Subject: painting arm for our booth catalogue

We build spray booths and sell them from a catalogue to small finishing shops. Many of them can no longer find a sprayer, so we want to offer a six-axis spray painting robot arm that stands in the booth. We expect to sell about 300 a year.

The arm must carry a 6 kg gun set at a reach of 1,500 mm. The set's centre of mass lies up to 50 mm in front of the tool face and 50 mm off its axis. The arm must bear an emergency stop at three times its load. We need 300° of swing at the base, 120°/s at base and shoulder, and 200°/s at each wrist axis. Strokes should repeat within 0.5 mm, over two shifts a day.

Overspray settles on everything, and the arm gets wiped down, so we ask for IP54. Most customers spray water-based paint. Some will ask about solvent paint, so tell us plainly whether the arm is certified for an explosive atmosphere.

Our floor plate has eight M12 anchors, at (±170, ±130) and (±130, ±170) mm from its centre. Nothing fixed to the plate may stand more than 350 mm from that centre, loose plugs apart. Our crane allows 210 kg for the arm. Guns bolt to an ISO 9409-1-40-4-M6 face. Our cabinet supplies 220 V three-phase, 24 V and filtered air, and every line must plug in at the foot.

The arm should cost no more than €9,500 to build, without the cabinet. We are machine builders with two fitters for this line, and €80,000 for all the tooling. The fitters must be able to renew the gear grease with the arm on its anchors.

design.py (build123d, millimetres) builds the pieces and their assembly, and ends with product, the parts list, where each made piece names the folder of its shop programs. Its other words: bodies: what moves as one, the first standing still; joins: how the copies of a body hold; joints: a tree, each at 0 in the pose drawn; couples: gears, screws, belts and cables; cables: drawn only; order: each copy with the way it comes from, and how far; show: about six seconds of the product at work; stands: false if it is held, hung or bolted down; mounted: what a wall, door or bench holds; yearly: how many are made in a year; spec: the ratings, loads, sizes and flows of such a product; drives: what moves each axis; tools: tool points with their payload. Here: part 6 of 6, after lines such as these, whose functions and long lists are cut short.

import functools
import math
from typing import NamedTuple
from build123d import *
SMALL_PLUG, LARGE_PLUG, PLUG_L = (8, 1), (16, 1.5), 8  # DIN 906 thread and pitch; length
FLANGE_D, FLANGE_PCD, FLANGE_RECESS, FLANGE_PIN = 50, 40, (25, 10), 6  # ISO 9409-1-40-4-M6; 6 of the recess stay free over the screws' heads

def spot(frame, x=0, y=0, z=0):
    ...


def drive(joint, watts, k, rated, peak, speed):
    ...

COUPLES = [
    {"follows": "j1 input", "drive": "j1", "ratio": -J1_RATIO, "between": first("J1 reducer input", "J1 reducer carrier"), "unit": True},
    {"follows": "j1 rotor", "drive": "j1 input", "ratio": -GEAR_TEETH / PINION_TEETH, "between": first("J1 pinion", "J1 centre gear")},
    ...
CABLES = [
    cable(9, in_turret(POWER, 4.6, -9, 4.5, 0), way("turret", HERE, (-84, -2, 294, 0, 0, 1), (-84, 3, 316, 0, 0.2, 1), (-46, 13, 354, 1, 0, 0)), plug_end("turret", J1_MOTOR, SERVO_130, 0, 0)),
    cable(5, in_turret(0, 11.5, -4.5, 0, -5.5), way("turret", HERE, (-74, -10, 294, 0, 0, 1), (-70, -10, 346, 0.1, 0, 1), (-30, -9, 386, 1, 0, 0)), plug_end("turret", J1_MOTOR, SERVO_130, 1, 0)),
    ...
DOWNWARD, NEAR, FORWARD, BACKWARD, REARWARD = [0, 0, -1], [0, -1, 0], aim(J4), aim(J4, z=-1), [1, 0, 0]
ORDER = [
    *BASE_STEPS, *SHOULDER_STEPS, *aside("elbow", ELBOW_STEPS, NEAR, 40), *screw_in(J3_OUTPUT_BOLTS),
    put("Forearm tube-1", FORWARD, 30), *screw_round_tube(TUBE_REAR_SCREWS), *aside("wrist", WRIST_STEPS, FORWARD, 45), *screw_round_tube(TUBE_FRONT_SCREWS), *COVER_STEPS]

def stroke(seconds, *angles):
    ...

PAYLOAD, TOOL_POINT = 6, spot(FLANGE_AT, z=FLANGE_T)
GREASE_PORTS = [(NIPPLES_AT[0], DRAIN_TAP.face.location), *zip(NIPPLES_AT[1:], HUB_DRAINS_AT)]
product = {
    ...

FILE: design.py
    "couples": COUPLES,
    "drives": [drive("j1", 1500, 1, 490, 1225, 148), drive("j2", 1500, 2, 600, 1500, 148), drive("j3", 750, 1, 155, 460, 223),
               drive("j4", 200, 1, 34, 74, 250), drive("j5", 100, 1, 17, 51, 270), drive("j6", 100, 2, 5.4, 18, 337)],
    "tools": [{"on": "Tool flange-1", "at": TOOL_POINT, "payload_kg": PAYLOAD}],
    # The cabinet (380 V, 3.3 kVA, with a 220 V transformer) holds the main switch and breaker, the controller, six servo drives and the safety relay; its two cables end at the sockets on the connector box.
    # Each drive has its fuses and trips on overcurrent, earth fault and winding temperature; the 24 V and 5 V supplies are fused.
    # Motor rails, 3 x 220 V from one drive each, by 18 contacts of the power socket (13 A each) and one power cable each, with earth:
    #   J1, J2 6 A, peak 18 A for a second (1.5 mm2); J3 4.2 A, peak 12.6 A (0.75 mm2); J4 1.6 A, peak 4.8 A; J5, J6 1.1 A, peak 3.3 A (0.5 mm2, thin-wall cores).
    # Brake rail, 24 V 3.2 A from the cabinet's supply, one relay output a brake, by 12 contacts and two cores of the same power cables: J1, J2 0.9 A; J3 0.5 A; J4, J5, J6 0.3 A.
    # Encoder rail, 5 V 0.6 A from the drives, by the encoder socket and the encoder board to one screened cable a motor: supply, RS-485 pair (angle and winding temperature), backup pair.
    #   Each screen ends on a pin of its plug, and goes by the board's plated holes to the panel, on which the socket's shell carries it on to the cabinet.
    # Backup rail, 3.6 V 0.3 mA from the lithium cell, through a fuse, a diode and a resistor on the encoder board, keeps the six turn counts; a spare cell on the board's second plug holds them while it is changed.
    # Earth: two contacts of the power socket feed the bar on the base, which takes the six motors' earth cores, the leads of box and panel, and one of 2.5 mm2
    #   that runs from tag to tag through upper arm, elbow, fork and wrist (0.03 ohm); the turret is earthed by the cores of its two motors, covers by their screws.
    # Purge: clean air from the cabinet enters the box and passes base, turret, conduits, arm, elbow, tube and fork, by a spare hole in each cable insert, to the valve on the wrist.
    #   A second tube leads from the box to a pressure switch in the cabinet. The motor, brake and encoder rails stay off until 40 l/min have flowed for 6 minutes, and drop out under 0.5 kPa
    # Heat: every motor is bolted to its casting, or to an aluminium plate on it. In a painting cycle, at half the rated torques, the castings run about 20 K over the room;
    #   at its rated torque the J4 motor's 37 W cross plate and pads, 4 W/K, and its case stands near 75 C in a room at 25.
    # Stop: the two-channel buttons on cabinet and pendant open the safety relay, which cuts the motor rails and the brake rail; the springs close the brakes.
    "cables": CABLES,
    "order": ORDER,
    "show": [stroke(1.2, -35, -35, 60, 0, 40, 0), stroke(1.3, 35, -35, 60, 0, 40, 0), stroke(0.7, 35, -55, 45, 0, 75, 90), stroke(1.3, -35, -55, 45, 0, 75, 90),
             stroke(0.8, -45, -60, 70, 90, 100, 180), stroke(1.6, 45, -60, 70, -90, 100, -180), stroke(1.3, 0, 0, 0, 0, 0, 0)],
    "stands": False,  # anchored to the floor
    "mounted": ["Base-1"],
    # The load is the payload at three times its weight, as in an emergency stop.
    "spec": {"grams": 171000, "volts": 220, "ip": 54, "mates": [["Tool flange-1", f"PCD {FLANGE_PCD}"]],
             "loads": [{"on": "Tool flange-1", "newtons": round(3 * 9.81 * PAYLOAD), "way": DOWNWARD, "at": TOOL_POINT}],
             "flows": [{"of": "grease", "bar": 0.3, "in": spot(nipple, z=-12), "out": spot(plug, z=-PLUG_L - 3)} for nipple, plug in GREASE_PORTS]}}  # pumped through at a service, with the plug out
